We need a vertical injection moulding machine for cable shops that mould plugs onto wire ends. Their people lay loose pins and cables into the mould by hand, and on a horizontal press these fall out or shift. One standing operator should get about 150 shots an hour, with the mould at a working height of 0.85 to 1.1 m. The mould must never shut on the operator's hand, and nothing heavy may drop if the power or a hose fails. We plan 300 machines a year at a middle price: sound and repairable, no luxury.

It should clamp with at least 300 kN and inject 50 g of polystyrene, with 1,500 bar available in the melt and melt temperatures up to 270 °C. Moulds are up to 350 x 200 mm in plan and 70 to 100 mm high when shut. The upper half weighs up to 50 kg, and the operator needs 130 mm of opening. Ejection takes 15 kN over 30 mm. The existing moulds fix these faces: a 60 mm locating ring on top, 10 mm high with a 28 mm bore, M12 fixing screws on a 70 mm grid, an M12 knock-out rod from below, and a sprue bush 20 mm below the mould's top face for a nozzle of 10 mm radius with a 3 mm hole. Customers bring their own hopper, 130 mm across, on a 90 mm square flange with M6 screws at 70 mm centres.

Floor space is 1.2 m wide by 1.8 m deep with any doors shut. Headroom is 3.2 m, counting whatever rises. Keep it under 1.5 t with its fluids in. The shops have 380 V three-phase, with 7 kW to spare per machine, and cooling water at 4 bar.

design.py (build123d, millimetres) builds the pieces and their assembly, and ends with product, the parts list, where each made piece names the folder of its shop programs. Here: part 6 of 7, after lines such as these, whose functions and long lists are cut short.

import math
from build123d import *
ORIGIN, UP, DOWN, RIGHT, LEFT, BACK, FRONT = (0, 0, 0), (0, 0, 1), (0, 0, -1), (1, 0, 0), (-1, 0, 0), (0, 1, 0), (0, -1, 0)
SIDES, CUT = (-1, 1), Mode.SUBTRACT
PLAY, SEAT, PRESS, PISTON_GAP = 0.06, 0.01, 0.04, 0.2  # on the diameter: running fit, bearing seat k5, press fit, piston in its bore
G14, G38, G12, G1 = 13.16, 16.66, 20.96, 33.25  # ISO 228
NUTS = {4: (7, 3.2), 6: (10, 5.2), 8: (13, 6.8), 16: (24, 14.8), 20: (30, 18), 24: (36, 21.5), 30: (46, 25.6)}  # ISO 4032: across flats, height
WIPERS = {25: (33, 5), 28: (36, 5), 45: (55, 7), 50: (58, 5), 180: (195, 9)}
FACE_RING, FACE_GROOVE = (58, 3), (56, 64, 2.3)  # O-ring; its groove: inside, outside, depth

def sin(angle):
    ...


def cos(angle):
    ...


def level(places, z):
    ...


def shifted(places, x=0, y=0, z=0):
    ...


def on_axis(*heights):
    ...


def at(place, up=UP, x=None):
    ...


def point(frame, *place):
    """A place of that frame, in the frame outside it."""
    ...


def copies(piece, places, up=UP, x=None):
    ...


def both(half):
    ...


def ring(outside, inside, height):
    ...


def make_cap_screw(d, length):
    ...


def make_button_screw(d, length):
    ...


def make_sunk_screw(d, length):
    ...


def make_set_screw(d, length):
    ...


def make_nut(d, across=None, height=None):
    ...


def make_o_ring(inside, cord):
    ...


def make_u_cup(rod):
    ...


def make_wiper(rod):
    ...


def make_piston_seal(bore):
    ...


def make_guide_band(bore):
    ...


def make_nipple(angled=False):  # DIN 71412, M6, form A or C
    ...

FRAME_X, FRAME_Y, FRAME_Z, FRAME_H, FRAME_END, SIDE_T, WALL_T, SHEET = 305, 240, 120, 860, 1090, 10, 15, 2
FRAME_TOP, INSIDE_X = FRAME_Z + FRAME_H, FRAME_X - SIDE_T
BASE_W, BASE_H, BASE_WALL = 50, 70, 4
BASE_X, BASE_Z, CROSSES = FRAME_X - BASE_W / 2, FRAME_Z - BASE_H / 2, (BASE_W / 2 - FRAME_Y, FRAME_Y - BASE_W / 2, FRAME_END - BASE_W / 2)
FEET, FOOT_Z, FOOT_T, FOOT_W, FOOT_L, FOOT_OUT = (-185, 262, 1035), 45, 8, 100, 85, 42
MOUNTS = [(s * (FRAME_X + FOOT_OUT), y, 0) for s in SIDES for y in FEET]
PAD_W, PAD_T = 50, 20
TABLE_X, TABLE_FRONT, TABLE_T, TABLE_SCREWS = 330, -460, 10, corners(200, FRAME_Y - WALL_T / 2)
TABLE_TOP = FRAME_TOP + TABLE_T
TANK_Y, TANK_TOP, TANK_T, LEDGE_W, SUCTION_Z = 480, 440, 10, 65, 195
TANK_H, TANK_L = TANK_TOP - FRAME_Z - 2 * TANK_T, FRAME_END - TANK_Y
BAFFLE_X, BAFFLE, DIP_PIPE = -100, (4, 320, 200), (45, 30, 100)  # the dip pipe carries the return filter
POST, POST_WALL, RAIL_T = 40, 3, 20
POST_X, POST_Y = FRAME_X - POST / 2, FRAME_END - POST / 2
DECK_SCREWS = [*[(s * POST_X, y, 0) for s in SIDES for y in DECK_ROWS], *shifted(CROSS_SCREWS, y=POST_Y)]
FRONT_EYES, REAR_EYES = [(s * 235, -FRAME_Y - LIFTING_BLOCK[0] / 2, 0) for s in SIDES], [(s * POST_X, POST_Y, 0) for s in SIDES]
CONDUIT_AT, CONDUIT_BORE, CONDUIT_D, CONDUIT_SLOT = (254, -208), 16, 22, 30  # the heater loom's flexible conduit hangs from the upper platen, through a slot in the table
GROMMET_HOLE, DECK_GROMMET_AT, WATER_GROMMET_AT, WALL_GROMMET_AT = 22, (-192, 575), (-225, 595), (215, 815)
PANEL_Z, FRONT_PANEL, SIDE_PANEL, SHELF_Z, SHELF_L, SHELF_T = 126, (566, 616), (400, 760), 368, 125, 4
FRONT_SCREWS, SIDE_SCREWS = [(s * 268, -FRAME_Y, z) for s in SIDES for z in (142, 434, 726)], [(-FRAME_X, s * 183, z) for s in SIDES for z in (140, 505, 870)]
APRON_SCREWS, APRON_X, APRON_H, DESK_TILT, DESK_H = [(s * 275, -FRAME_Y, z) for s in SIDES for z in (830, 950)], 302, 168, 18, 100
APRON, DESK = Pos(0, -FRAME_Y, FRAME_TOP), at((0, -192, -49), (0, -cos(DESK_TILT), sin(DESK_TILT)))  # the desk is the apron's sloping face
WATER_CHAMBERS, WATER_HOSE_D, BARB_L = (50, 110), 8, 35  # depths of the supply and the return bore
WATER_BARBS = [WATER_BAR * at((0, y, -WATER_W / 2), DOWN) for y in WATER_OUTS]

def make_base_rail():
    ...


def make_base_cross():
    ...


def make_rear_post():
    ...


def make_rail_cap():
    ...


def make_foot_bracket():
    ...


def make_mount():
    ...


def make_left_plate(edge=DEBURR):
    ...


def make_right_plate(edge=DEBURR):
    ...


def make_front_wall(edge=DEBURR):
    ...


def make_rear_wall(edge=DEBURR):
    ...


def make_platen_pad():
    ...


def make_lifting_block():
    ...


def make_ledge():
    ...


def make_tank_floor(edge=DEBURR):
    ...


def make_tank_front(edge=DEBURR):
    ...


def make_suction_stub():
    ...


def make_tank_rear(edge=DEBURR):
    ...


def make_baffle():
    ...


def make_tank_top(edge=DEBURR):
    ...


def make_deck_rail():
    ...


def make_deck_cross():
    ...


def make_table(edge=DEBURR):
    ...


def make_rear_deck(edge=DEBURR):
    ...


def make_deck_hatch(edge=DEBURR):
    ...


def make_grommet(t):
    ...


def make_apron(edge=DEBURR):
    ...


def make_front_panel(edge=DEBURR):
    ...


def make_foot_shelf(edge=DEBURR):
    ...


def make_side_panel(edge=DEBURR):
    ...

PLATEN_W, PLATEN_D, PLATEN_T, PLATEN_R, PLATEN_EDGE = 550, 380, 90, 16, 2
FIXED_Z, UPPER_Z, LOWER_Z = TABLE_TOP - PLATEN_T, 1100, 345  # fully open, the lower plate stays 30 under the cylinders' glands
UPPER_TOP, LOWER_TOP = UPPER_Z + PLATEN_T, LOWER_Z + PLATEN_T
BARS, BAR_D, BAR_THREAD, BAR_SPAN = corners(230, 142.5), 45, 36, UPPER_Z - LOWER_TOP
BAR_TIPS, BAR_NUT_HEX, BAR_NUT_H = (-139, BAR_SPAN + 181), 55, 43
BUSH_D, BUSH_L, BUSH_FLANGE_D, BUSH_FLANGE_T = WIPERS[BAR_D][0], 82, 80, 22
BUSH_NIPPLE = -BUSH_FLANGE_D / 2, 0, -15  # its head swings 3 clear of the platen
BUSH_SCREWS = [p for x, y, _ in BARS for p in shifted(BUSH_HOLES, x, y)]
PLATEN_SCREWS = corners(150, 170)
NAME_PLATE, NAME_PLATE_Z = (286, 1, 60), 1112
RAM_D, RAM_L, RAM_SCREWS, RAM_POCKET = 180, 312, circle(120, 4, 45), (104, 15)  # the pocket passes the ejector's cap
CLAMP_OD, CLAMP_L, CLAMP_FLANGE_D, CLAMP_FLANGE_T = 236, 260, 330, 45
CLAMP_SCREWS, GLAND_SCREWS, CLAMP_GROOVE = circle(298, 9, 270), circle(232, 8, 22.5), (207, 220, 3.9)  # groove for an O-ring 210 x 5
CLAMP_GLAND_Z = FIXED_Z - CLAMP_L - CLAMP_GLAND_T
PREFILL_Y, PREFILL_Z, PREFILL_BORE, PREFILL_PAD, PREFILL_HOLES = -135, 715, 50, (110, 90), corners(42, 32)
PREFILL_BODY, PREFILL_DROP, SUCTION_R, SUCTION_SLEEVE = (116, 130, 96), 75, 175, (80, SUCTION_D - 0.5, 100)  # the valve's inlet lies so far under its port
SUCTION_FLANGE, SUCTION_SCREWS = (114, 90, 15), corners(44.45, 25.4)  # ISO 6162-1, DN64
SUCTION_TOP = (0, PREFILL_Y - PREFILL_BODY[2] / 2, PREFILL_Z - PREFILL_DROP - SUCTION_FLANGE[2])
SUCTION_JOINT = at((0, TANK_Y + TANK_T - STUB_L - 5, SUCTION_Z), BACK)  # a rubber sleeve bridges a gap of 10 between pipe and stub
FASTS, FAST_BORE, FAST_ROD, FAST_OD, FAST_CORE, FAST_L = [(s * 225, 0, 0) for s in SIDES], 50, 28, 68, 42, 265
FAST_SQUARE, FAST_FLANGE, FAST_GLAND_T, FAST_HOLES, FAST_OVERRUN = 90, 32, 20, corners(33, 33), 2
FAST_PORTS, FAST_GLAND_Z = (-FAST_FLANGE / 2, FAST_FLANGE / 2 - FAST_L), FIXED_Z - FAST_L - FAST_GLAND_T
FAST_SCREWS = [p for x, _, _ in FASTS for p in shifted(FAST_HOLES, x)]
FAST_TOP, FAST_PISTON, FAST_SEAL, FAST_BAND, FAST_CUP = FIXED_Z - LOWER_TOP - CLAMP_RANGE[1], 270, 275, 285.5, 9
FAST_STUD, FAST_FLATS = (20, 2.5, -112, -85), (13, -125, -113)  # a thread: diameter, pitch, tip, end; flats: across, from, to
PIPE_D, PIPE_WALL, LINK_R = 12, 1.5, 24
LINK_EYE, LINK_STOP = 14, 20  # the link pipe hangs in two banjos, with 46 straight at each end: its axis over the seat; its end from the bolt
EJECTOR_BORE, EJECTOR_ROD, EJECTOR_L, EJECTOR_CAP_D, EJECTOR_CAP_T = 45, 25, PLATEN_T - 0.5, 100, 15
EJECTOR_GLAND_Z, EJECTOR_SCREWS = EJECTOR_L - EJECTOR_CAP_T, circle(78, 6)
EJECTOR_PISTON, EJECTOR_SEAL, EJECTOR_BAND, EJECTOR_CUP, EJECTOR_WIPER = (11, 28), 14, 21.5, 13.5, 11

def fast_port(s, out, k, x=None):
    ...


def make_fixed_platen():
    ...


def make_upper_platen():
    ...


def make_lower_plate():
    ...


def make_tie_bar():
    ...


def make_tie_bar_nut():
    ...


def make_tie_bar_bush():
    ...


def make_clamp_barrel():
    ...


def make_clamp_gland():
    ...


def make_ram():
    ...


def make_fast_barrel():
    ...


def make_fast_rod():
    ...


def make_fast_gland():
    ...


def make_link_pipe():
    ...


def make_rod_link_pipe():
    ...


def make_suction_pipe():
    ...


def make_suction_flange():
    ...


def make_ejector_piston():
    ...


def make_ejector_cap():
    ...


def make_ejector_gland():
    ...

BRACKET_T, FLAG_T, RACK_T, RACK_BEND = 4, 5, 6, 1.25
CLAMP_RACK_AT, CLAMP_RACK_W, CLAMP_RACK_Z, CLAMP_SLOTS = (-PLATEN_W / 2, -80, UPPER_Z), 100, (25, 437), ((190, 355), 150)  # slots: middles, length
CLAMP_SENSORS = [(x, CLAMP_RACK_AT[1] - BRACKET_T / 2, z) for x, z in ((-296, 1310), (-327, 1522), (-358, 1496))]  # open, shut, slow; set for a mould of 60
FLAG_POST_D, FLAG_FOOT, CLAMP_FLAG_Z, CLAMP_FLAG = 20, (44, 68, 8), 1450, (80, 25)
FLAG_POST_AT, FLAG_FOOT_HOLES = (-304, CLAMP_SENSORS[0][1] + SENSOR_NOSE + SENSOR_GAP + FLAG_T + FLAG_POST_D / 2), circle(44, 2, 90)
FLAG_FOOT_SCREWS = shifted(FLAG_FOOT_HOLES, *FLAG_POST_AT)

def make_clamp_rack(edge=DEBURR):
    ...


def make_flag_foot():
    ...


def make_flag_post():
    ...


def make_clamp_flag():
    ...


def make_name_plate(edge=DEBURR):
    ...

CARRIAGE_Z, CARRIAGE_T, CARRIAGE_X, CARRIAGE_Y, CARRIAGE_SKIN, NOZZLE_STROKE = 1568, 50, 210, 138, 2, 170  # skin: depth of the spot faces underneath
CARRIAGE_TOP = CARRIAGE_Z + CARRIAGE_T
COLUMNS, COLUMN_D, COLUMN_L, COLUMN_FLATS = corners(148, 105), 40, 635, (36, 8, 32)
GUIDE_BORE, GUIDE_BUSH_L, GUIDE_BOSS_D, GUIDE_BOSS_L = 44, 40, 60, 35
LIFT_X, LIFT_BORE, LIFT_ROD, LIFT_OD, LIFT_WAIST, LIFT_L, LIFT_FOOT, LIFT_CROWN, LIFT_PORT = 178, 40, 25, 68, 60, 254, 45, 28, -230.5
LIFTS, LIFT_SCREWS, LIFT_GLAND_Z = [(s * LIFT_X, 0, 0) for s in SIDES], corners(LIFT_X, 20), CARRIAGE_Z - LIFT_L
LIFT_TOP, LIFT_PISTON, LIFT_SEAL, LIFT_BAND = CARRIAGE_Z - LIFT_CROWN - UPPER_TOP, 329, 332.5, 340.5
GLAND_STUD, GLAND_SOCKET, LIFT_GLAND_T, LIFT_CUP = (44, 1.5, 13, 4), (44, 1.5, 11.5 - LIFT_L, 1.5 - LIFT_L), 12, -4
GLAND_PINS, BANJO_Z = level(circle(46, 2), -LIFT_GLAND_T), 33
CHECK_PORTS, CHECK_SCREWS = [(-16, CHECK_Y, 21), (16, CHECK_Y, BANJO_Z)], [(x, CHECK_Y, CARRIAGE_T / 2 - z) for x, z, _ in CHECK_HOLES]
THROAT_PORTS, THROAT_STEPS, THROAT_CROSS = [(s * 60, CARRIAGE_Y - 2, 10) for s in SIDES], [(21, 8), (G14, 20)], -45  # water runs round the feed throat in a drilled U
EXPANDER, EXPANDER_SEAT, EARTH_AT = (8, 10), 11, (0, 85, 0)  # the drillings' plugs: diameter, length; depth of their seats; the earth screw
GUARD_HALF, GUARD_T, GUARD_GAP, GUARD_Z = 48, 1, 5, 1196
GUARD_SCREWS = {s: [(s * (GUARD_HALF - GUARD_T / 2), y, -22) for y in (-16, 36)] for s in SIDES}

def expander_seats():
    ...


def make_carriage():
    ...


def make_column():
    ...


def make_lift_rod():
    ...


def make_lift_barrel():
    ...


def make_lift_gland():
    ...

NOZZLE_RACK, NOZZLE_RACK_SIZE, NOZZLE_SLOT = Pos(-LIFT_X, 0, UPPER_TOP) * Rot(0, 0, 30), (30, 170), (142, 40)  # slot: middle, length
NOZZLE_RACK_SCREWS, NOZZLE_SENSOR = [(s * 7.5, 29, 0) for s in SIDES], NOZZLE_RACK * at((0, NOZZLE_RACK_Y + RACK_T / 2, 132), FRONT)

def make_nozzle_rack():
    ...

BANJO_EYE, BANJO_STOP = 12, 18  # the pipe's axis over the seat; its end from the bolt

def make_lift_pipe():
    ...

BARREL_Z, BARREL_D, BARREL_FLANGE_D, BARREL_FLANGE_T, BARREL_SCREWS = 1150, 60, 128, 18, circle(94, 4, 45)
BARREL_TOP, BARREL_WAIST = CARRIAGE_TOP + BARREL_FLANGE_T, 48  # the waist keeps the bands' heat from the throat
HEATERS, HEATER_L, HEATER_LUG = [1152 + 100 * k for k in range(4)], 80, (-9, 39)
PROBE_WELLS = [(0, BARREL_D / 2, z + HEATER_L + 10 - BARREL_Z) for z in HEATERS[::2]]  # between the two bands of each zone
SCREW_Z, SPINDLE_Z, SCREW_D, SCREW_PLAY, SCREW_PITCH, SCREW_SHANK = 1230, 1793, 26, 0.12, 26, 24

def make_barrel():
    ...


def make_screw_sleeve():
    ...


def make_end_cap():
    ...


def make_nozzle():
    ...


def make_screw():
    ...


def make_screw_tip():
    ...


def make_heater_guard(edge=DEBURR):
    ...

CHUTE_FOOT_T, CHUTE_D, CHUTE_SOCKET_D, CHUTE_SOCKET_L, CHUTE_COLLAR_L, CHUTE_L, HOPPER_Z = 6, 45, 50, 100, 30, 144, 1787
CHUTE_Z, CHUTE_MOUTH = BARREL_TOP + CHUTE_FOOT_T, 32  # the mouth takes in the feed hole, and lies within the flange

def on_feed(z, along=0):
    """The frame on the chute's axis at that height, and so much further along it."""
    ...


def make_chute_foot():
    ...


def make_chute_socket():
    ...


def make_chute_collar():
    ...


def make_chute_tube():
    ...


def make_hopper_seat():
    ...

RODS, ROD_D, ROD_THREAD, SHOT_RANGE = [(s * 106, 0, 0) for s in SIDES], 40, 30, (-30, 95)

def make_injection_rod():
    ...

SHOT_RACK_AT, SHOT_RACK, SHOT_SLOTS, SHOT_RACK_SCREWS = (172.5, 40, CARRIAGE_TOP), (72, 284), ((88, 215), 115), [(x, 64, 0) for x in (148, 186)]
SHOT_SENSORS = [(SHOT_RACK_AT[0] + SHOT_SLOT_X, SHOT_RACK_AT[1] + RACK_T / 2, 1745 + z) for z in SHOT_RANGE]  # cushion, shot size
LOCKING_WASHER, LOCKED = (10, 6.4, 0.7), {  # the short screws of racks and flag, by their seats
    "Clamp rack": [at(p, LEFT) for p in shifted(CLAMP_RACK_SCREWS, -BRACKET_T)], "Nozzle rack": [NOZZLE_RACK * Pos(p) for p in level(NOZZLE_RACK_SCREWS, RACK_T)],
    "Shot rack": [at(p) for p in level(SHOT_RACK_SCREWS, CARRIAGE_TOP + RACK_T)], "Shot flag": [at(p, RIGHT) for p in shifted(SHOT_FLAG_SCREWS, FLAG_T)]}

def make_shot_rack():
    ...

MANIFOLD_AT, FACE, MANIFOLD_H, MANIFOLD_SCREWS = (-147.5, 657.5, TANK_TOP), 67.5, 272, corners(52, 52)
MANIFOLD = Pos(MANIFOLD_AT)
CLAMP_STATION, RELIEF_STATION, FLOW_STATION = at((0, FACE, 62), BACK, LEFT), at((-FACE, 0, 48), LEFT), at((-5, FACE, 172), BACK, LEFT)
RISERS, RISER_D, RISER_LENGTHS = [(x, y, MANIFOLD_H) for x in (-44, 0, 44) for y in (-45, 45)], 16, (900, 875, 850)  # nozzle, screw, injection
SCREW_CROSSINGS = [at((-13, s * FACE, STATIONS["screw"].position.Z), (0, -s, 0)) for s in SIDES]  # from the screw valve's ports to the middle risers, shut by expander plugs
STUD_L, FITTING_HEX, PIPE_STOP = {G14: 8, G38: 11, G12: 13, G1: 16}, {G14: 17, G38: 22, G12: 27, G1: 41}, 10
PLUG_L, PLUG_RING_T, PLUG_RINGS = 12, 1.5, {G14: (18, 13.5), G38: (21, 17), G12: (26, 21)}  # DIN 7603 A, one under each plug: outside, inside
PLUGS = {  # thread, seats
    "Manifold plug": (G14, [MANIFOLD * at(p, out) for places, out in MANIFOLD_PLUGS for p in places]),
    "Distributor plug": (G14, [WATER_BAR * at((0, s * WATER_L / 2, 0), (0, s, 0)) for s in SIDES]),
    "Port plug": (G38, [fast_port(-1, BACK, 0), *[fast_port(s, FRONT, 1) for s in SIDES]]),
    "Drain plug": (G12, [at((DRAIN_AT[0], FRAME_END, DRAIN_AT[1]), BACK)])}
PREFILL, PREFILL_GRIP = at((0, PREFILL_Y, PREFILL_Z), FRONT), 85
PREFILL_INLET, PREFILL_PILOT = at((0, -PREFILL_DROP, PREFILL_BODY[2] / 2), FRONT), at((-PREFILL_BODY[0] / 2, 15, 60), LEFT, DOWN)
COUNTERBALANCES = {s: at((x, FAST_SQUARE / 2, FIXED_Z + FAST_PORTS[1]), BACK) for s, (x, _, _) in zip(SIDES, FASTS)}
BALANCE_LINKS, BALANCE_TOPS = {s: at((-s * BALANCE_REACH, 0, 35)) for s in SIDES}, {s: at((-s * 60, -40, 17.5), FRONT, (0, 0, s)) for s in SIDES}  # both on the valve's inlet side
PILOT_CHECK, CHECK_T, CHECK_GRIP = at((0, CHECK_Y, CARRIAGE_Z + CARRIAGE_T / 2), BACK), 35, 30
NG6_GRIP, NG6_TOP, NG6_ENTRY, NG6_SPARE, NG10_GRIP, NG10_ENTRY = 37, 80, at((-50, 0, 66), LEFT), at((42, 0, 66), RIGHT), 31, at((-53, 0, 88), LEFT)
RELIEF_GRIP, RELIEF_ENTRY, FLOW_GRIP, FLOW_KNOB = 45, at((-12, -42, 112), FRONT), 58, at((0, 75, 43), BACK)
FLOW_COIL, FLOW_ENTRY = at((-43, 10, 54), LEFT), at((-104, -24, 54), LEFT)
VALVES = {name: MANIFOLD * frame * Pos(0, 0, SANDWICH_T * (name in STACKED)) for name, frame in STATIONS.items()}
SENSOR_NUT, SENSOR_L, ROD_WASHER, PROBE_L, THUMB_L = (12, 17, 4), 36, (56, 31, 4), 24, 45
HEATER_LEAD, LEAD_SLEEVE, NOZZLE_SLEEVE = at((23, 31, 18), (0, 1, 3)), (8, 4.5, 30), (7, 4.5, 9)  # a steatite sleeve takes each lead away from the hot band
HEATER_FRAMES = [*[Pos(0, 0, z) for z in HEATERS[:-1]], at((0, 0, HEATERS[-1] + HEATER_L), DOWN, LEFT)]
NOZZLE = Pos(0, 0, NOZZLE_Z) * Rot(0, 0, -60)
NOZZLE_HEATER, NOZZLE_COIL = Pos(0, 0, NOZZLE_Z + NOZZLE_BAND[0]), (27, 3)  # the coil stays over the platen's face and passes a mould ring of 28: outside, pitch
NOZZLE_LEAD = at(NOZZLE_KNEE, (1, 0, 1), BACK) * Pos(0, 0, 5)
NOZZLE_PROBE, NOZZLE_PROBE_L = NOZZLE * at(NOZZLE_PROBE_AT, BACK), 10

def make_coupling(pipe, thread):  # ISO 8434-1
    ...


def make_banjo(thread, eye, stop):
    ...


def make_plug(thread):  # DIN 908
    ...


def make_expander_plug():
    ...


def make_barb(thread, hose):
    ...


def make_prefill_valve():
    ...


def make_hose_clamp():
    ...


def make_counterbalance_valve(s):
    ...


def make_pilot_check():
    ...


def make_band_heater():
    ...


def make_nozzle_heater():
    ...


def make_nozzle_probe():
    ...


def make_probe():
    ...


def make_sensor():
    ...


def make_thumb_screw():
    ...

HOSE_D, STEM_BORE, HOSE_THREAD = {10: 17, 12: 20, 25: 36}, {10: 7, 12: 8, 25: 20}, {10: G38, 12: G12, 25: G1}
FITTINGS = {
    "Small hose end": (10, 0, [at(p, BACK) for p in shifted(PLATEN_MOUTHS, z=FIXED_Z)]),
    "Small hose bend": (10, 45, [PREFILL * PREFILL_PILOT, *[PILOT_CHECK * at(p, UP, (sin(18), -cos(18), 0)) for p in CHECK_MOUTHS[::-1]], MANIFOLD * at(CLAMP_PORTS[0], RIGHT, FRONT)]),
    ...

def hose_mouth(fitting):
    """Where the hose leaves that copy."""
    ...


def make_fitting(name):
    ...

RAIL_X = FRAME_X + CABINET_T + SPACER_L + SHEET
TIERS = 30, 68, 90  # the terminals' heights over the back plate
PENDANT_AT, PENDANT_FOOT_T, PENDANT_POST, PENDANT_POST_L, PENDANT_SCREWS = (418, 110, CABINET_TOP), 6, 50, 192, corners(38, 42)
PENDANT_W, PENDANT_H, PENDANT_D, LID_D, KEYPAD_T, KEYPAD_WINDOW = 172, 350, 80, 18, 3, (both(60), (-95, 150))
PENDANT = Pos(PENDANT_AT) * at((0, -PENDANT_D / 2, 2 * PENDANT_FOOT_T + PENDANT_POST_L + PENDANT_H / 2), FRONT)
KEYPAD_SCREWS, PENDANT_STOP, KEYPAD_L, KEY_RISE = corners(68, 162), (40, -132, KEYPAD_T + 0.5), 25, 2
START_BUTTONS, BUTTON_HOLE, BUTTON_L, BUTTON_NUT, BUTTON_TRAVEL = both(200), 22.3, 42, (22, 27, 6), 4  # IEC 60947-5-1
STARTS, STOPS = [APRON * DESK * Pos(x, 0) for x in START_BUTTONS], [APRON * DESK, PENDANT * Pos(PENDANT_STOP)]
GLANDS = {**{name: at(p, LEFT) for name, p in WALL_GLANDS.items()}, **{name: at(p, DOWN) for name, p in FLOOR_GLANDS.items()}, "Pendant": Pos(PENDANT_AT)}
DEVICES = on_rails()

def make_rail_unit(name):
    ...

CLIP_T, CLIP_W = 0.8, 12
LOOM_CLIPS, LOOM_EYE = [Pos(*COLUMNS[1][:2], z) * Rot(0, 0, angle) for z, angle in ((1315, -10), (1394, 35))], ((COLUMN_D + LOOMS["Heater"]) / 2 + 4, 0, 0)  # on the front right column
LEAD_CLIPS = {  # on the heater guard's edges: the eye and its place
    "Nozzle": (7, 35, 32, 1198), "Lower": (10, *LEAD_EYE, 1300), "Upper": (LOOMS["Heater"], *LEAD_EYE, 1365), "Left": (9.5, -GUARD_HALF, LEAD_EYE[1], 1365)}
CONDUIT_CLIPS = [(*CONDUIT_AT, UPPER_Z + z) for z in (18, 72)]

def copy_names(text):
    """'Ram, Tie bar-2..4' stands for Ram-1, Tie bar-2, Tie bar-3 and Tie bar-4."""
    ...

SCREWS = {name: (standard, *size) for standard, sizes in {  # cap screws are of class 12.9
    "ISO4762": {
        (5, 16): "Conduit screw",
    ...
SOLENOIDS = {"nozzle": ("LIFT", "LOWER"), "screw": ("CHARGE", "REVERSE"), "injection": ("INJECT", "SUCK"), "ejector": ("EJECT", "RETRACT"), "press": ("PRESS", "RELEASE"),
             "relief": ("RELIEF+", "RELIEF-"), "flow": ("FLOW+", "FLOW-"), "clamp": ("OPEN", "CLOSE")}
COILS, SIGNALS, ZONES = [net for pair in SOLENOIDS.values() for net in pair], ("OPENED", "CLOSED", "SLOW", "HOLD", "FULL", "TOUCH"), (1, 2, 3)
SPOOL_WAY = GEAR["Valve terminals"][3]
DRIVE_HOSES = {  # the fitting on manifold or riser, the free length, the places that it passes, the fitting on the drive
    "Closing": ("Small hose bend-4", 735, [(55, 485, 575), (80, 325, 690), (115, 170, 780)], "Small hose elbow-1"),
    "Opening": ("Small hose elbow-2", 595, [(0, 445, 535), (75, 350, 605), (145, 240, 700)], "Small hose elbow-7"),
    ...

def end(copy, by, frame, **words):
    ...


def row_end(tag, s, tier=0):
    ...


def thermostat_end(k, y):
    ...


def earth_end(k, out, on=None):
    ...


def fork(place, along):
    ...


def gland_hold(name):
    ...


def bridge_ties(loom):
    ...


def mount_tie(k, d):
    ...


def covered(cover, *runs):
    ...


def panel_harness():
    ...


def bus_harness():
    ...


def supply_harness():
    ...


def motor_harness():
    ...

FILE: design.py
def valve_harness():
    ends = {"X3": row_end("X3", -1), **{name: end(f"Solenoid valve-{k}", "lead", frame * NG6_ENTRY) for k, (name, frame) in enumerate(VALVES.items(), 1)},
            "relief": end("Relief valve-1", "lead", MANIFOLD * RELIEF_STATION * RELIEF_ENTRY), "clamp": end("Clamp valve-1", "lead", MANIFOLD * CLAMP_STATION * NG10_ENTRY),
            "flow": end("Flow valve-1", "lead", MANIFOLD * FLOW_STATION * FLOW_ENTRY)}
    forks = {f"{side} {k}": fork((x, y, z), UP) for side, x, y, heights in (("left", -281, 570, (505, 590)), ("right", 26, 545, (530, 585))) for k, z in enumerate(heights, 1)}
    return {"name": "Valves", "after": "Ammeter nut-2", "ends": ends, "holds": {"gland": gland_hold("Valve"), **bridge_ties("valve"), **forks},
            "runs": covered("sleeve", ["X3", 85, "gland", 245, "valve 1", 380, (270, 390, 215), "valve 2", 185, (160, 470, 440), "valve 3", 263, "valve 4", 150, "left 1", 90, "left 2", 120, "nozzle"],
                            ["left 2", 60, "screw"], ["left 1", 160, (-305, 610, 570), "relief"], ["valve 3", 125, "right 1", 60, "right 2", 135, "injection"], ["right 1", 85, "press"],
                            ["right 2", 95, "ejector"], ["valve 3", 160, "valve 5", 270, (8, 675, 515), "clamp"], ["valve 5", 290, (12, 675, 520), (15, 750, 540), "flow"]),
            "wires": [*[[net, f"X3.{COILS.index(net) + 1}", f"{name}.{k}", "0.5 mm2 blue", 1.3] for name, pair in SOLENOIDS.items() for k, net in enumerate(pair, 1)],
                      *[["0V", f"X3.{k}", f"{name}.3", "0.5 mm2 white", 1.3] for k, name in enumerate((*VALVES, "clamp"), len(COILS) + 1)],
                      ["FLOW+ CALL 1", f"X3.{SPOOL_WAY}", "clamp.4", "0.5 mm2 blue", 1.3], ["FLOW+", "clamp.5", "flow.1", "0.5 mm2 blue", 1.3]]}


def sensor_harness():
    tails = [*[(copy, at(p, FRONT)) for copy, p in zip(copy_names("Clamp sensor-1, Shut sensor, Clamp sensor-2"), CLAMP_SENSORS)],
             *[(f"Shot sensor-{k}", at(p, BACK)) for k, p in enumerate(SHOT_SENSORS, 1)], ("Nozzle sensor-1", NOZZLE_SENSOR * at(ORIGIN, DOWN))]
    outputs = {net: [[net, str(k), "4", "black", 0.1]] for k, net in enumerate(SIGNALS, 1)} | {"CLOSED": [["SHUT 1", "2", "4", "black", 0.1], ["SHUT 2", "19", "2", "white", 0.1]]}
    x, y, _ = point(MANIFOLD, *RISERS[0])
    holds = {"gland": gland_hold("Sensor"), **bridge_ties("sensor"), "platen rear": mount_tie(2, 10.5), "platen side": mount_tie(1, 9), "carriage": mount_tie(3, 8),
             "rack": {"tie": "Shot rack-1", "at": point(Pos(SHOT_RACK_AT), -29, RACK_T / 2 + 2.2, 180), "along": UP},
             **{f"riser {k}": {"tie": "Long riser-1", "at": (x, y - (RISER_D + d) / 2, z), "along": UP} for k, (z, d) in enumerate(((800, 13.5), (1130, 13.5), (1440, 9)), 1)}}
    return {"name": "Sensors", "after": "Ammeter nut-2", "holds": holds,
            "ends": {"X4": row_end("X4", -1), **{net: end(copy, "lead", frame * Pos(0, 0, SENSOR_L)) for net, (copy, frame) in zip(SIGNALS, tails)}},
            "runs": [*covered("grey spiral", ["X4", 83, "gland", 230, "sensor 1", 162, "sensor 2", 372, (290, 380, 190), "sensor 3", 172, "sensor 4", 710, (-170, 420, 370), (-170, 380, 560), (-205, 500, 700),
                                              "riser 1", 345, (*DECK_GROMMET_AT, FRAME_TOP - 10), (*DECK_GROMMET_AT, TABLE_TOP + 10), "riser 2", 313, "riser 3", 840,
                                              (-188, 565, 1560), (-170, 470, 1700), (-90, 230, 1720), "carriage"],
                              ["riser 2", 570, (-190, 450, 1290), "platen rear", 230, (-245, 70, 1205), "platen side"]),
                     ["platen rear", 240, (-190, 115, 1240), (-195, 130, 1300), (-235, 125, 1330), "TOUCH"],
                     ["platen side", 215, (-258, -90, 1245), (-295, -155, 1285), "OPENED"], ["platen side", 405, (-250, -95, 1320), (-305, -155, 1495), "CLOSED"],
                     ["platen side", 405, (-250, -95, 1310), (-335, -165, 1470), "SLOW"], ["carriage", 200, (110, 140, 1640), (175, 145, 1690), "HOLD"],
                     ["carriage", 203, (105, 95, 1665), (125, 60, 1720), "rack", 205, (155, 75, 1880), (180, 115, 1865), "FULL"]],
            "cables": [{"kind": f"{2 + len(outputs[net])}x0.34 flex cable", "d": 4.3, "from": "X4", "to": net,
                        "cores": [["24V", str(k + len(SIGNALS)), "1", "brown", 0.1], ["0V", str(k + 2 * len(SIGNALS)), "3", "blue", 0.1], *outputs[net]]}
                       for k, net in enumerate(SIGNALS, 1)]}


def heater_harness():
    bands = [("Nozzle heater sleeve-1", NOZZLE_HEATER * NOZZLE_LEAD * Pos(0, 0, NOZZLE_SLEEVE[2]), "H1", 0.4),
             *[(f"Band heater sleeve-{k}", frame * HEATER_LEAD * Pos(0, 0, LEAD_SLEEVE[2]), "H2" if k < 3 else "H3", 2.4) for k, frame in enumerate(HEATER_FRAMES, 1)]]
    ends = {"X5": row_end("X5", -1), "F2": row_end("F2", 1, 1), **{f"T{k}": thermostat_end(k, -30) for k in ZONES},
            "earth": earth_end(5, (-cos(30), 0, -sin(30)), "Earth screw-1"),
            **{f"band {k}": end(copy, "lead", frame) for k, (copy, frame, _, _) in enumerate(bands)}, "probe 1": end("Nozzle probe-1", "lead", NOZZLE_PROBE * Pos(0, 0, NOZZLE_PROBE_L)),
            **{f"probe {k + 1}": end(f"Probe-{k}", "lead", at(p, BACK)) for k, p in enumerate(shifted(PROBE_WELLS, 0, PROBE_L, BARREL_Z), 1)}}
    holds = {"gland": gland_hold("Heater"), **bridge_ties("heater"), "plate 1": mount_tie(4, 12), "plate 2": mount_tie(5, 12),
             **{f"conduit {k}": {"by": f"Conduit clip-{k}", "at": place, "along": UP} for k, place in enumerate(CONDUIT_CLIPS, 1)},
             **{f"column {k}": {"by": f"Loom clip-{k}", "at": point(frame * Pos(LOOM_EYE), 0, 0, CLIP_W / 2), "along": UP} for k, frame in enumerate(LOOM_CLIPS, 1)},
             **{name.lower(): {"by": f"{name} lead clip-1", "at": (x, y, z + CLIP_W / 2), "along": DOWN} for name, (_, x, y, z) in LEAD_CLIPS.items()},
             "inside": fork(point(GLANDS["Heater"], 0, 0, -20), LEFT)}
    return {"name": "Heaters", "after": "Ammeter nut-2", "ends": ends, "holds": holds,
            "runs": [*covered("sleeve", ["inside", 34, "gland", 275, (205, -190, 775), (140, -203, 868), "heater 1"],
                              ["conduit 2", 205, (225, -192, 1225), (190, -145, 1268), "column 1", 86, "column 2", 350, (160, -68, 1470), (110, -5, 1500), (62, 55, 1450), "upper"]),
                     *covered(f"conduit {CONDUIT_BORE}", ["heater 1", 800, (90, -205, 720), (172, -207, 625), (*CONDUIT_AT, 720), (*CONDUIT_AT, 985), "conduit 1", 54, "conduit 2"]),
                     ["X5", 175, (345, -150, 372), "plate 2", 145, "plate 1", 140, "inside"], ["inside", 130, (375, -160, 790), "F2"], ["inside", 130, (350, -155, 800), "T1"],
                     ["inside", 150, (385, -155, 805), "T2"], ["inside", 180, (410, -160, 805), "T3"],
                     ["upper", 67, "lower", 116, (40, 52, 1255), "nozzle", 91, (44, 12, 1152), "band 0"], ["nozzle", 96, (38, 26, 1145), "probe 1"], ["lower", 120, "band 1"], ["lower", 100, "probe 2"],
                     ["upper", 90, "band 2"], ["upper", 170, (0, 95, 1320), "left"], ["left", 155, (-20, 75, 1425), (12, 58, 1435), "band 3"], ["left", 130, (-25, 95, 1430), "probe 3"], ["left", 130, "band 4"],
                     ["left", 215, (-50, 82, 1500), "earth"]],
            "wires": [["PE", "X5.16", "earth.1", "1.5 mm2 green-yellow flex", 0]],
            "cables": [*[{"kind": "3x0.5 PTFE flex cable with glass braid", "d": 4.3, "from": "X5", "to": f"band {k}",
                          "cores": [[net, str(k + 5 * pin + 1), str(pin + 1), colour, amps * (net != "PE")] for pin, (net, colour) in enumerate(((zone, "brown"), ("N", "blue"), ("PE", "green-yellow")))]}
                         for k, (_, _, zone, amps) in enumerate(bands)],
                       *[{"kind": "2x0.22 screened PTFE flex cable for thermocouple type J", "d": 2.6, "from": f"probe {k}", "to": to,
                          "cores": [[f"{to} J{k}{sign}", str(element + n), str(pin + n), colour, 0] for n, (sign, colour) in enumerate((("+", "black"), ("-", "white")))]}
                         for k in ZONES for to, element, pin in ((f"T{k}", 1, 1), ("F2", 3, 2 * k - 1))]]}


def button_end(copy, frame):
    return end(copy, "ferrule", frame * at((0, 0, -BUTTON_L), DOWN), pitch=4)


def stop_wires(place):
    return [[f"{place} STOP {k}", f"K4.{k + 1}", f"stop.{k}", "0.5 mm2 blue", 0.1] for k in range(1, 5)]


def desk_harness():
    x, z = WALL_GROMMET_AT
    return {"name": "Desk", "after": "Apron screw-1",
            "ends": {"K3": row_end("K3", 1, 2), "K4": row_end("K4", 1, 2), "stop": button_end("Stop button-1", STOPS[0]),
                     **{side: button_end(f"Start button-{k}", STARTS[k - 1]) for k, side in enumerate(("left", "right"), 1)}},
            "holds": {"gland": gland_hold("Desk"), **bridge_ties("desk"), "relays": fork((RAIL_X + TIERS[2], -110, 790), FRONT)},
            "runs": [["K3", 60, "relays"], ["K4", 85, "relays"],
                     *covered("sleeve", ["relays", 180, (390, -175, 795), "gland", 320, (235, -178, 803), (x, -215, z), (x, -250, z), (170, -280, 870), "desk 1", 200, "desk 2", 190, "left"], ["desk 1", 185, "stop"],
                              ["desk 1", 245, (60, -290, 900), (170, -335, 905), "right"])],
            "wires": [*stop_wires("DESK"), *[[f"{side.upper()} {net}", f"K3.{first + k}", f"{side}.{k + 1}", "0.5 mm2 blue", 0.1] for side, first in (("left", 1), ("right", 4))
                                             for k, net in enumerate(("COMMON", "NO", "NC"))]]}


def pendant_harness():
    cores = ("24V", "brown", 0.3), ("0V", "white", 0.3), ("DATA A", "green", 0.1), ("DATA B", "yellow", 0.1)
    return {"name": "Pendant", "after": "Pendant nut-4",
            "ends": {"A1": row_end("A1", 1, 1), "K4": row_end("K4", 1, 1), "stop": button_end("Stop button-2", STOPS[1]),
                     "keypad": end("Keypad-1", "ferrule", PENDANT * at((0, KEYPAD_WINDOW[1][0] + 1, 8 - KEYPAD_L), FRONT), pitch=5)},
            "holds": {"gland": gland_hold("Pendant"), "below": fork((*PENDANT_AT[:2], 900), UP), "above": fork((*PENDANT_AT[:2], 1185), UP)},
            "runs": [["A1", 155, "below"], *covered("sleeve", ["K4", 230, "below", 95, "gland", 200, "above"]), ["above", 80, "keypad"], ["above", 85, (435, 130, 1222), "stop"]],
            "wires": [*stop_wires("PENDANT"), ["RESET 1", "K4.1", "keypad.5", "0.5 mm2 blue", 0.1], ["RESET 2", "K4.6", "keypad.6", "0.5 mm2 blue", 0.1]],
            "cables": [{"kind": "4x0.34 screened cable", "d": 5.2, "from": "A1", "to": "keypad", "cores": [[net, str(k + 4), str(k), *core] for k, (net, *core) in enumerate(cores, 1)]}]}


def hose_harness(name):
    first, length, places, last = DRIVE_HOSES[name]
    size = FITTINGS[first[:-2]][0]
    return {"name": f"{name} hose", "ends": {"valve": end(first, "fitting", hose_mouth(first)), "port": end(last, "fitting", hose_mouth(last))}, "runs": [["valve", length, *places, "port"]],
            "cables": [{"kind": f"black hydraulic hose DN{size}, two wire braids, 275 bar", "d": HOSE_D[size], "from": "valve", "to": "port"}]}


def water_harness():
    lines, throats = ("supply", "return"), [at(p, BACK) for p in shifted(THROAT_PORTS, z=CARRIAGE_Z)]
    x, y, _ = point(MANIFOLD, *RISERS[0])
    ends = {f"{place} {line}": end(f"{place.title()} barb-{k}", "fitting", frames[k - 1] * Pos(0, 0, BARB_L))
            for place, frames in (("outlet", WATER_BARBS), ("throat", throats)) for k, line in enumerate(lines, 1)}
    holds = {**bridge_ties("water"), "below": fork((-280, 385, 265), RIGHT),
             **{f"riser {k}": {"tie": "Long riser-1", "at": (x - RISER_D / 2 - WATER_HOSE_D, y, z), "along": UP} for k, z in enumerate((850, 1180, 1400), 1)}}
    return {"name": "Throat water", "ends": ends, "holds": holds,
            "runs": [["outlet supply", 195, (-325, 310, 275), "below"], ["outlet return", 115, "below"],
                     ["riser 3", 735, (-195, 560, 1640), (-110, 380, 1680), "throat supply"], ["riser 3", 800, (-180, 560, 1640), (-10, 380, 1680), "throat return"],
                     *covered("ties", ["below", 145, "water 1", 650, (-200, 400, 470), (-195, 380, 570), (-228, 490, 700), "riser 1", 345, (*WATER_GROMMET_AT, FRAME_TOP - 10),
                                       (*WATER_GROMMET_AT, TABLE_TOP + 10), "riser 2", 223, "riser 3"])],
            "cables": [{"kind": "grey PU hose 8x5.5", "d": WATER_HOSE_D, "from": f"outlet {line}", "to": f"throat {line}"} for line in lines]}


def harnesses():
    bond = {"name": "Door bond", "ends": {"E2": earth_end(2, DOWN), "E3": earth_end(3, UP)}, "runs": [["E2", 235, (440, 190, 650), "E3"]], "wires": [["PE", "E2.1", "E3.1", "2.5 mm2 green-yellow flex", 0]]}
    return [panel_harness(), bus_harness(), supply_harness(), motor_harness(), valve_harness(), sensor_harness(), heater_harness(), desk_harness(), pendant_harness(), bond, water_harness(),
            *map(hose_harness, DRIVE_HOSES)]


if __name__ == "__main__":
    def screw(name):
        standard, d, length = SCREWS[name]
        return {"ISO4762": make_cap_screw, "ISO7380": make_button_screw, "ISO10642": make_sunk_screw, "ISO4026": make_set_screw}[standard](d, length)

    def locked(name, piece):
        return copies(screw(name), [seat * Pos(0, 0, LOCKING_WASHER[2]) for seat in LOCKED[piece]])

    def fittings(name):
        return copies(make_fitting(name), FITTINGS[name][2])

    def rail_units(name):
        return copies(make_rail_unit(name), [frame for copy, frame in sorted(DEVICES.values()) if copy[:-2] == name])

    def behind(frame, t):
        return frame * at((0, 0, -t), DOWN)

    def plugs(name):
        thread, seats = PLUGS[name]
        return copies(make_plug(thread), [seat * Pos(0, 0, PLUG_RING_T) for seat in seats])

    def plug_washers(name):
        thread, seats = PLUGS[name]
        return copies(ring(*PLUG_RINGS[thread], PLUG_RING_T), seats)

    def on_station(frame, places, z):
        return [MANIFOLD * frame * Pos(p) for p in level(places, z)]

    squeezed, risers = FACE_GROOVE[2] / 2, shifted(RISERS, *MANIFOLD_AT)

    bushes, bar_nuts = [at((x, y, FIXED_Z), UP, (x, 0, 0)) for x, y, _ in BARS], level(BARS, LOWER_Z - BAR_NUT_H) + level(BARS, UPPER_TOP)
    ejector_gland, guide_bush, rod_washer = at((0, 0, FIXED_Z + EJECTOR_L), DOWN), ring(GUIDE_BORE + PRESS, COLUMN_D, GUIDE_BUSH_L), ring(*ROD_WASHER)
    assembly = Compound(children=[
        # ---- Frame
        *copies(make_base_rail(), [(s * BASE_X, -FRAME_Y, BASE_Z) for s in SIDES], BACK),  # Base rail
        *copies(make_base_cross(), [(BASE_W - FRAME_X, y, BASE_Z) for y in CROSSES], RIGHT),  # Base cross
        *copies(make_rail_cap(), [at((s * BASE_X, y, BASE_Z), out) for y, out in ((-FRAME_Y, FRONT), (FRAME_END, BACK)) for s in SIDES]),  # Rail cap
        *copies(make_foot_bracket(), [at((s * FRAME_X, y, FOOT_Z), UP, (s, 0, 0)) for s in SIDES for y in FEET]),  # Foot bracket
        *copies(make_mount(), MOUNTS),  # Mount
        *copies(make_nut(16), level(MOUNTS, FOOT_Z - NUTS[16][1])),  # Levelling nut
        *copies(make_nut(16), level(MOUNTS, FOOT_Z + FOOT_T)),  # Mount nut
        Pos(-FRAME_X, 0, FRAME_Z) * make_left_plate(),  # Left plate-1
        Pos(INSIDE_X, 0, FRAME_Z) * make_right_plate(),  # Right plate-1
        Pos(0, WALL_T / 2 - FRAME_Y, FRAME_Z) * make_front_wall(),  # Front wall-1
        Pos(0, FRAME_Y - WALL_T / 2, FRAME_Z) * make_rear_wall(),  # Rear wall-1
        *copies(make_platen_pad(), [at((x, y, FIXED_Z), UP, (y, 0, 0)) for x, y, _ in PLATEN_SCREWS]),  # Platen pad
        *copies(make_lifting_block(), level(FRONT_EYES, FRAME_TOP)),  # Lifting block
        *copies(make_ledge(), [(s * (FRAME_X - LEDGE_W / 2), (FRAME_Y + TANK_Y) / 2, TANK_TOP - TANK_T) for s in SIDES]),  # Ledge
        Pos(0, TANK_Y + TANK_L / 2, FRAME_Z) * make_tank_floor(),  # Tank floor-1
        Pos(0, TANK_Y, FRAME_Z + TANK_T) * make_tank_front(),  # Tank front-1
        at((0, TANK_Y + TANK_T, SUCTION_Z), FRONT) * make_suction_stub(),  # Suction stub-1
        Pos(0, FRAME_END - TANK_T, FRAME_Z + TANK_T) * make_tank_rear(),  # Tank rear-1
        Pos(BAFFLE_X, FRAME_END - TANK_T - BAFFLE[1] / 2, FRAME_Z + TANK_T) * make_baffle(),  # Baffle-1
        Pos(0, TANK_Y, TANK_TOP) * make_tank_top(),  # Tank top-1
        *copies(make_rear_post(), [(s * POST_X, POST_Y, TANK_TOP) for s in SIDES]),  # Rear post
        *copies(make_deck_rail(), [(s * POST_X, FRAME_Y, FRAME_TOP - RAIL_T) for s in SIDES]),  # Deck rail
        Pos(0, POST_Y, FRAME_TOP - RAIL_T) * make_deck_cross(),  # Deck cross-1
        Pos(0, 0, FRAME_TOP) * make_table(),  # Table-1
        *copies(screw("Table screw"), level(TABLE_SCREWS, TABLE_TOP)),  # Table screw
        Pos(0, FRAME_Y, FRAME_TOP) * make_rear_deck(),  # Rear deck-1
        Pos(0, FRAME_Y, FRAME_TOP) * make_deck_hatch(),  # Deck hatch-1
        *copies(screw("Table screw"), level(DECK_SCREWS, TABLE_TOP)),  # Table screw
        *copies(screw("Blanking screw"), level(FRONT_EYES + REAR_EYES, TABLE_TOP)),  # Blanking screw
        *copies(make_grommet(TABLE_T), level([*risers, DECK_GROMMET_AT, WATER_GROMMET_AT], FRAME_TOP)),  # Grommet
        at((WALL_GROMMET_AT[0], WALL_T - FRAME_Y, WALL_GROMMET_AT[1]), FRONT) * make_grommet(WALL_T),  # Wall grommet-1
        APRON * make_apron(),  # Apron-1
        *copies(screw("Apron screw"), shifted(APRON_SCREWS, y=-SHEET), FRONT),  # Apron screw
        Pos(0, -FRAME_Y, PANEL_Z) * make_front_panel(),  # Front panel-1
        Pos(0, -FRAME_Y - SHEET, SHELF_Z) * make_foot_shelf(),  # Foot shelf-1
        *copies(screw("Panel screw"), shifted(FRONT_SCREWS, y=-SHEET), FRONT),  # Panel screw
        Pos(-FRAME_X, 0, PANEL_Z) * make_side_panel(),  # Side panel-1
        *copies(screw("Panel screw"), shifted(SIDE_SCREWS, -SHEET), LEFT),  # Panel screw
        # ---- Clamp
        Pos(0, 0, FIXED_Z) * make_fixed_platen(),  # Fixed platen-1
        *copies(screw("Platen screw"), level(PLATEN_SCREWS, FIXED_Z - PAD_T), DOWN),  # Platen screw
        *copies(make_tie_bar_bush(), bushes),  # Tie bar bush
        *copies(screw("Bush screw"), level(BUSH_SCREWS, FIXED_Z - BUSH_FLANGE_T), DOWN),  # Bush screw
        *copies(make_nipple(True), [bush * at(BUSH_NIPPLE, LEFT, DOWN) for bush in bushes]),  # Bush nipple
        *copies(make_wiper(BAR_D), level(BARS, FIXED_Z + BUSH_L)),  # Wiper
        Pos(0, 0, FIXED_Z) * make_ejector_piston(),  # Ejector piston-1
        Pos(0, 0, FIXED_Z + EJECTOR_SEAL) * make_piston_seal(EJECTOR_BORE),  # Ejector piston seal-1
        Pos(0, 0, FIXED_Z + EJECTOR_BAND) * make_guide_band(EJECTOR_BORE),  # Ejector guide band-1
        ejector_gland * make_ejector_gland(),  # Ejector gland-1
        *copies(screw("Ejector screw"), level(EJECTOR_SCREWS, FIXED_Z + EJECTOR_L - 8)),  # Ejector screw
        ejector_gland * at((0, 0, EJECTOR_WIPER), DOWN) * make_wiper(EJECTOR_ROD),  # Ejector wiper-1
        ejector_gland * Pos(0, 0, EJECTOR_CUP) * make_u_cup(EJECTOR_ROD),  # Ejector rod seal-1
        Pos(0, 0, FIXED_Z - EJECTOR_CAP_T) * make_ejector_cap(),  # Ejector cap-1
        *copies(make_o_ring(*FACE_RING), on_axis(FIXED_Z - squeezed, FIXED_Z + EJECTOR_GLAND_Z + squeezed)),  # Ejector O-ring
        *copies(screw("Ejector screw"), level(EJECTOR_SCREWS, FIXED_Z - EJECTOR_CAP_T + 8), DOWN),  # Ejector screw
        Pos(0, 0, FIXED_Z) * make_clamp_barrel(),  # Clamp barrel-1
        Pos(0, 0, FIXED_Z - CLAMP_GROOVE[2] / 2) * make_o_ring(210, 5),  # Clamp O-ring-1
        *copies(screw("Clamp barrel screw"), level(CLAMP_SCREWS, FIXED_Z - CLAMP_FLANGE_T), DOWN),  # Clamp barrel screw
        Pos(0, 0, FIXED_Z - CLAMP_L + 3) * make_u_cup(RAM_D),  # Ram seal-1
        at((0, 0, CLAMP_GLAND_Z + WIPERS[RAM_D][1]), DOWN) * make_wiper(RAM_D),  # Ram wiper-1
        Pos(0, 0, CLAMP_GLAND_Z) * make_clamp_gland(),  # Clamp gland-1
        *copies(screw("Clamp gland screw"), level(GLAND_SCREWS, CLAMP_GLAND_Z + 11), DOWN),  # Clamp gland screw
        Pos(0, 0, LOWER_TOP) * make_ram(),  # Ram-1
        *copies(screw("Ram screw"), level(RAM_SCREWS, LOWER_Z), DOWN),  # Ram screw
        PREFILL * make_prefill_valve(),  # Prefill valve-1
        PREFILL * Pos(0, 0, squeezed) * make_o_ring(55, 3),  # Prefill O-ring-1
        *copies(screw("Prefill screw"), [PREFILL * Pos(p) for p in level(PREFILL_HOLES, PREFILL_GRIP)]),  # Prefill screw
        PREFILL * PREFILL_INLET * make_suction_flange(),  # Suction flange-1
        PREFILL * PREFILL_INLET * Pos(0, 0, -squeezed) * make_o_ring(70, 3),  # Suction O-ring-1
        *copies(screw("Suction screw"), shifted(SUCTION_SCREWS, *SUCTION_TOP), DOWN),  # Suction screw
        Pos(SUCTION_TOP) * make_suction_pipe(),  # Suction pipe-1
        SUCTION_JOINT * Pos(0, 0, -SUCTION_SLEEVE[2] / 2) * ring(*SUCTION_SLEEVE),  # Suction sleeve-1
        *copies(make_hose_clamp(), [SUCTION_JOINT * Pos(0, 0, z) for z in both(30)]),  # Hose clamp
        *copies(make_fast_barrel(), level(FASTS, FIXED_Z)),  # Fast barrel
        *copies(make_o_ring(*FACE_RING), level(FASTS, FIXED_Z - squeezed)),  # Fast barrel O-ring
        *copies(screw("Fast barrel screw"), level(FAST_SCREWS, FIXED_Z - FAST_FLANGE), DOWN),  # Fast barrel screw
        *copies(make_fast_rod(), level(FASTS, LOWER_TOP)),  # Fast rod
        *copies(make_piston_seal(FAST_BORE), level(FASTS, LOWER_TOP + FAST_SEAL)),  # Fast piston seal
        *copies(make_guide_band(FAST_BORE), level(FASTS, LOWER_TOP + FAST_BAND)),  # Fast guide band
        *copies(make_fast_gland(), level(FASTS, FAST_GLAND_Z)),  # Fast gland
        *copies(make_u_cup(FAST_ROD), level(FASTS, FAST_GLAND_Z + FAST_CUP)),  # Fast rod seal
        *copies(make_wiper(FAST_ROD), level(FASTS, FAST_GLAND_Z + WIPERS[FAST_ROD][1]), DOWN),  # Fast wiper
        *copies(make_o_ring(*FACE_RING), level(FASTS, FIXED_Z - FAST_L + squeezed)),  # Fast barrel O-ring
        *copies(screw("Fast gland screw"), level(FAST_SCREWS, FAST_GLAND_Z + 9), DOWN),  # Fast gland screw
        *copies(make_nut(FAST_STUD[0]), level(FASTS, LOWER_Z), DOWN),  # Fast rod nut
        *copies(make_coupling(PIPE_D, G38), [COUNTERBALANCES[s] * BALANCE_LINKS[s] for s in SIDES]),  # Link coupling
        *copies(make_banjo(G38, LINK_EYE, LINK_STOP), [fast_port(s, FRONT, 0, DOWN) for s in SIDES]),  # Link banjo
        Pos(0, -FAST_SQUARE / 2 - LINK_EYE, FIXED_Z + FAST_PORTS[0] - LINK_STOP) * make_link_pipe(),  # Link pipe-1
        Pos(0, *point(COUNTERBALANCES[1] * BALANCE_LINKS[1], 0, 0, PIPE_STOP)[1:]) * make_rod_link_pipe(),  # Rod link pipe-1
        *plug_washers("Port plug"),  # Port plug washer
        *plugs("Port plug"),  # Port plug
        COUNTERBALANCES[-1] * make_counterbalance_valve(-1),  # Left counterbalance valve-1
        COUNTERBALANCES[1] * make_counterbalance_valve(1),  # Counterbalance valve-1
        Pos(0, 0, LOWER_Z) * make_lower_plate(),  # Lower plate-1
        *copies(make_tie_bar(), level(BARS, LOWER_TOP)),  # Tie bar
        *copies(make_tie_bar_nut(), bar_nuts),  # Tie bar nut
        *copies(screw("Nut lock screw"), shifted(bar_nuts, 0, BAR_THREAD / 2 + 8, BAR_NUT_H / 2), BACK),  # Nut lock screw
        Pos(0, 0, UPPER_Z) * make_upper_platen(),  # Upper platen-1
        Pos(0, -(PLATEN_D + NAME_PLATE[1]) / 2, NAME_PLATE_Z) * make_name_plate(),  # Name plate-1
        Pos(CLAMP_RACK_AT) * make_clamp_rack(),  # Clamp rack-1
        *copies(ring(*LOCKING_WASHER), sum(LOCKED.values(), [])),  # Locking washer
        *locked("Rack screw", "Clamp rack"),  # Rack screw
        *copies(make_sensor(), CLAMP_SENSORS[::2], BACK),  # Clamp sensor
        at(CLAMP_SENSORS[1], BACK) * make_sensor(),  # Shut sensor-1
        *copies(make_nut(*SENSOR_NUT), shifted(CLAMP_SENSORS, y=BRACKET_T), BACK),  # Sensor nut
        Pos(*FLAG_POST_AT, TABLE_TOP) * make_flag_foot(),  # Flag foot-1
        *copies(screw("Flag foot screw"), level(FLAG_FOOT_SCREWS, TABLE_TOP + FLAG_FOOT[2])),  # Flag foot screw
        Pos(*FLAG_POST_AT, TABLE_TOP + FLAG_FOOT[2]) * make_flag_post(),  # Flag post-1
        Pos(CLAMP_SENSORS[1][0] - 3, FLAG_POST_AT[1] - (FLAG_POST_D + FLAG_T) / 2, CLAMP_FLAG_Z) * make_clamp_flag(),  # Clamp flag-1
        # ---- Carriage and barrel
        *copies(make_column(), level(COLUMNS, UPPER_TOP)),  # Column
        *copies(make_lift_rod(), level(LIFTS, UPPER_TOP)),  # Lift rod
        *copies(make_piston_seal(LIFT_BORE), level(LIFTS, UPPER_TOP + LIFT_SEAL)),  # Lift piston seal
        *copies(make_guide_band(LIFT_BORE), level(LIFTS, UPPER_TOP + LIFT_BAND)),  # Lift guide band
        *copies(make_lift_barrel(), [at((s * LIFT_X, 0, CARRIAGE_Z), UP, (s, 0, 0)) for s in SIDES]),  # Lift barrel
        *copies(make_lift_gland(), level(LIFTS, LIFT_GLAND_Z)),  # Lift gland
        *copies(make_u_cup(LIFT_ROD), level(LIFTS, LIFT_GLAND_Z + LIFT_CUP)),  # Lift rod seal
        *copies(make_wiper(LIFT_ROD), level(LIFTS, LIFT_GLAND_Z - LIFT_GLAND_T + WIPERS[LIFT_ROD][1]), DOWN),  # Lift wiper
        *copies(make_o_ring(46, 2), level(LIFTS, LIFT_GLAND_Z + 0.75)),  # Lift gland O-ring
        *copies(make_o_ring(10, 2), level(LIFTS, CARRIAGE_Z - 0.75)),  # Lift O-ring
        *copies(screw("Lift screw"), level(LIFT_SCREWS, CARRIAGE_TOP - 11)),  # Lift screw
        *copies(make_banjo(G14, BANJO_EYE, BANJO_STOP), [at((s * CARRIAGE_X, 0, CARRIAGE_Z + z), (s, 0, 0), way) for s in SIDES for z, way in ((BANJO_Z, DOWN), (LIFT_PORT, UP))]),  # Banjo
        *copies(make_lift_pipe(), [(s * (CARRIAGE_X + BANJO_EYE), 0, CARRIAGE_Z + LIFT_PORT + BANJO_STOP) for s in SIDES]),  # Lift pipe
        NOZZLE_RACK * make_nozzle_rack(),  # Nozzle rack-1
        *locked("Rack screw", "Nozzle rack"),  # Rack screw
        NOZZLE_SENSOR * make_sensor(),  # Nozzle sensor-1
        NOZZLE_SENSOR * Pos(0, 0, RACK_T) * make_nut(*SENSOR_NUT),  # Sensor nut-4
        Pos(0, 0, CARRIAGE_Z) * make_carriage(),  # Carriage-1
        *copies(make_expander_plug(), [frame * seat * Pos(0, 0, EXPANDER_SEAT - EXPANDER[1]) for frame, seats in ((Pos(0, 0, CARRIAGE_Z), expander_seats()), (MANIFOLD, SCREW_CROSSINGS)) for seat in seats]),  # Expander plug
        *copies(guide_bush, level(COLUMNS, CARRIAGE_Z - GUIDE_BOSS_L) + level(COLUMNS, CARRIAGE_TOP - GUIDE_BUSH_L)),  # Carriage bush
        PILOT_CHECK * make_pilot_check(),  # Pilot check-1
        *copies(make_o_ring(12, 2), shifted(CHECK_PORTS, 0, 0.75, CARRIAGE_Z), BACK),  # Pilot check O-ring
        *copies(screw("Pilot check screw"), shifted(CHECK_SCREWS, 0, CHECK_GRIP, CARRIAGE_Z), BACK),  # Pilot check screw
        *copies(make_barb(G14, 6), shifted(THROAT_PORTS, z=CARRIAGE_Z), BACK),  # Throat barb
        Pos(0, 0, BARREL_Z) * make_barrel(),  # Barrel-1
        *copies(screw("Barrel screw"), level(BARREL_SCREWS, CHUTE_Z)),  # Barrel screw
        Pos(0, 0, BARREL_TOP) * make_screw_sleeve(),  # Screw sleeve-1
        Pos(0, 0, BARREL_Z) * make_end_cap(),  # End cap-1
        NOZZLE * make_nozzle(),  # Nozzle-1
        NOZZLE_HEATER * make_nozzle_heater(),  # Nozzle heater-1
        NOZZLE_HEATER * NOZZLE_LEAD * ring(*NOZZLE_SLEEVE),  # Nozzle heater sleeve-1
        NOZZLE_PROBE * make_nozzle_probe(),  # Nozzle probe-1
        *copies(make_band_heater(), HEATER_FRAMES),  # Band heater
        *copies(ring(*LEAD_SLEEVE), [frame * HEATER_LEAD for frame in HEATER_FRAMES]),  # Band heater sleeve
        *copies(screw("Heater screw"), [frame * at((*HEATER_LUG, HEATER_L / 2), LEFT) for frame in HEATER_FRAMES]),  # Heater screw
        *copies(make_probe(), shifted(PROBE_WELLS, z=BARREL_Z), BACK),  # Probe
        Pos(0, 0, GUARD_Z) * make_heater_guard(),  # Heater guard-1
        *copies(screw("Guard screw"), [at(p, (s, 0, 0)) for s in SIDES for p in shifted(GUARD_SCREWS[s], s * GUARD_T, 0, CARRIAGE_Z)]),  # Guard screw
        Pos(0, 0, BARREL_TOP) * make_chute_foot(),  # Chute foot-1
        on_feed(CHUTE_Z) * make_chute_socket(),  # Chute socket-1
        on_feed(CHUTE_Z, CHUTE_SOCKET_L - CHUTE_COLLAR_L) * make_chute_collar(),  # Chute collar-1
        on_feed(HOPPER_Z) * make_chute_tube(),  # Chute tube-1
        Pos(on_feed(HOPPER_Z).position) * make_hopper_seat(),  # Hopper seat-1
        on_feed(CHUTE_Z, CHUTE_SOCKET_L - CHUTE_COLLAR_L / 2) * at((CHUTE_D / 2 + THUMB_L, 0, 0), RIGHT) * make_thumb_screw(),  # Thumb screw-1
        Pos(SHOT_RACK_AT) * make_shot_rack(),  # Shot rack-1
        *locked("Rack screw", "Shot rack"),  # Rack screw
        *copies(make_sensor(), SHOT_SENSORS, FRONT),  # Shot sensor
        *copies(make_nut(*SENSOR_NUT), shifted(SHOT_SENSORS, y=-RACK_T), FRONT),  # Sensor nut
        *copies(make_injection_rod(), level(RODS, CARRIAGE_TOP)),  # Injection rod
        *copies(rod_washer, level(RODS, CARRIAGE_Z), DOWN),  # Injection rod washer
        *copies(make_nut(ROD_THREAD), level(RODS, CARRIAGE_Z - ROD_WASHER[2]), DOWN),  # Injection rod nut
        # ---- Screw, slide and injection cylinder
        Pos(0, 0, SCREW_Z) * make_screw(),  # Screw-1
        Pos(0, 0, SCREW_Z) * make_screw_tip(),  # Screw tip-1
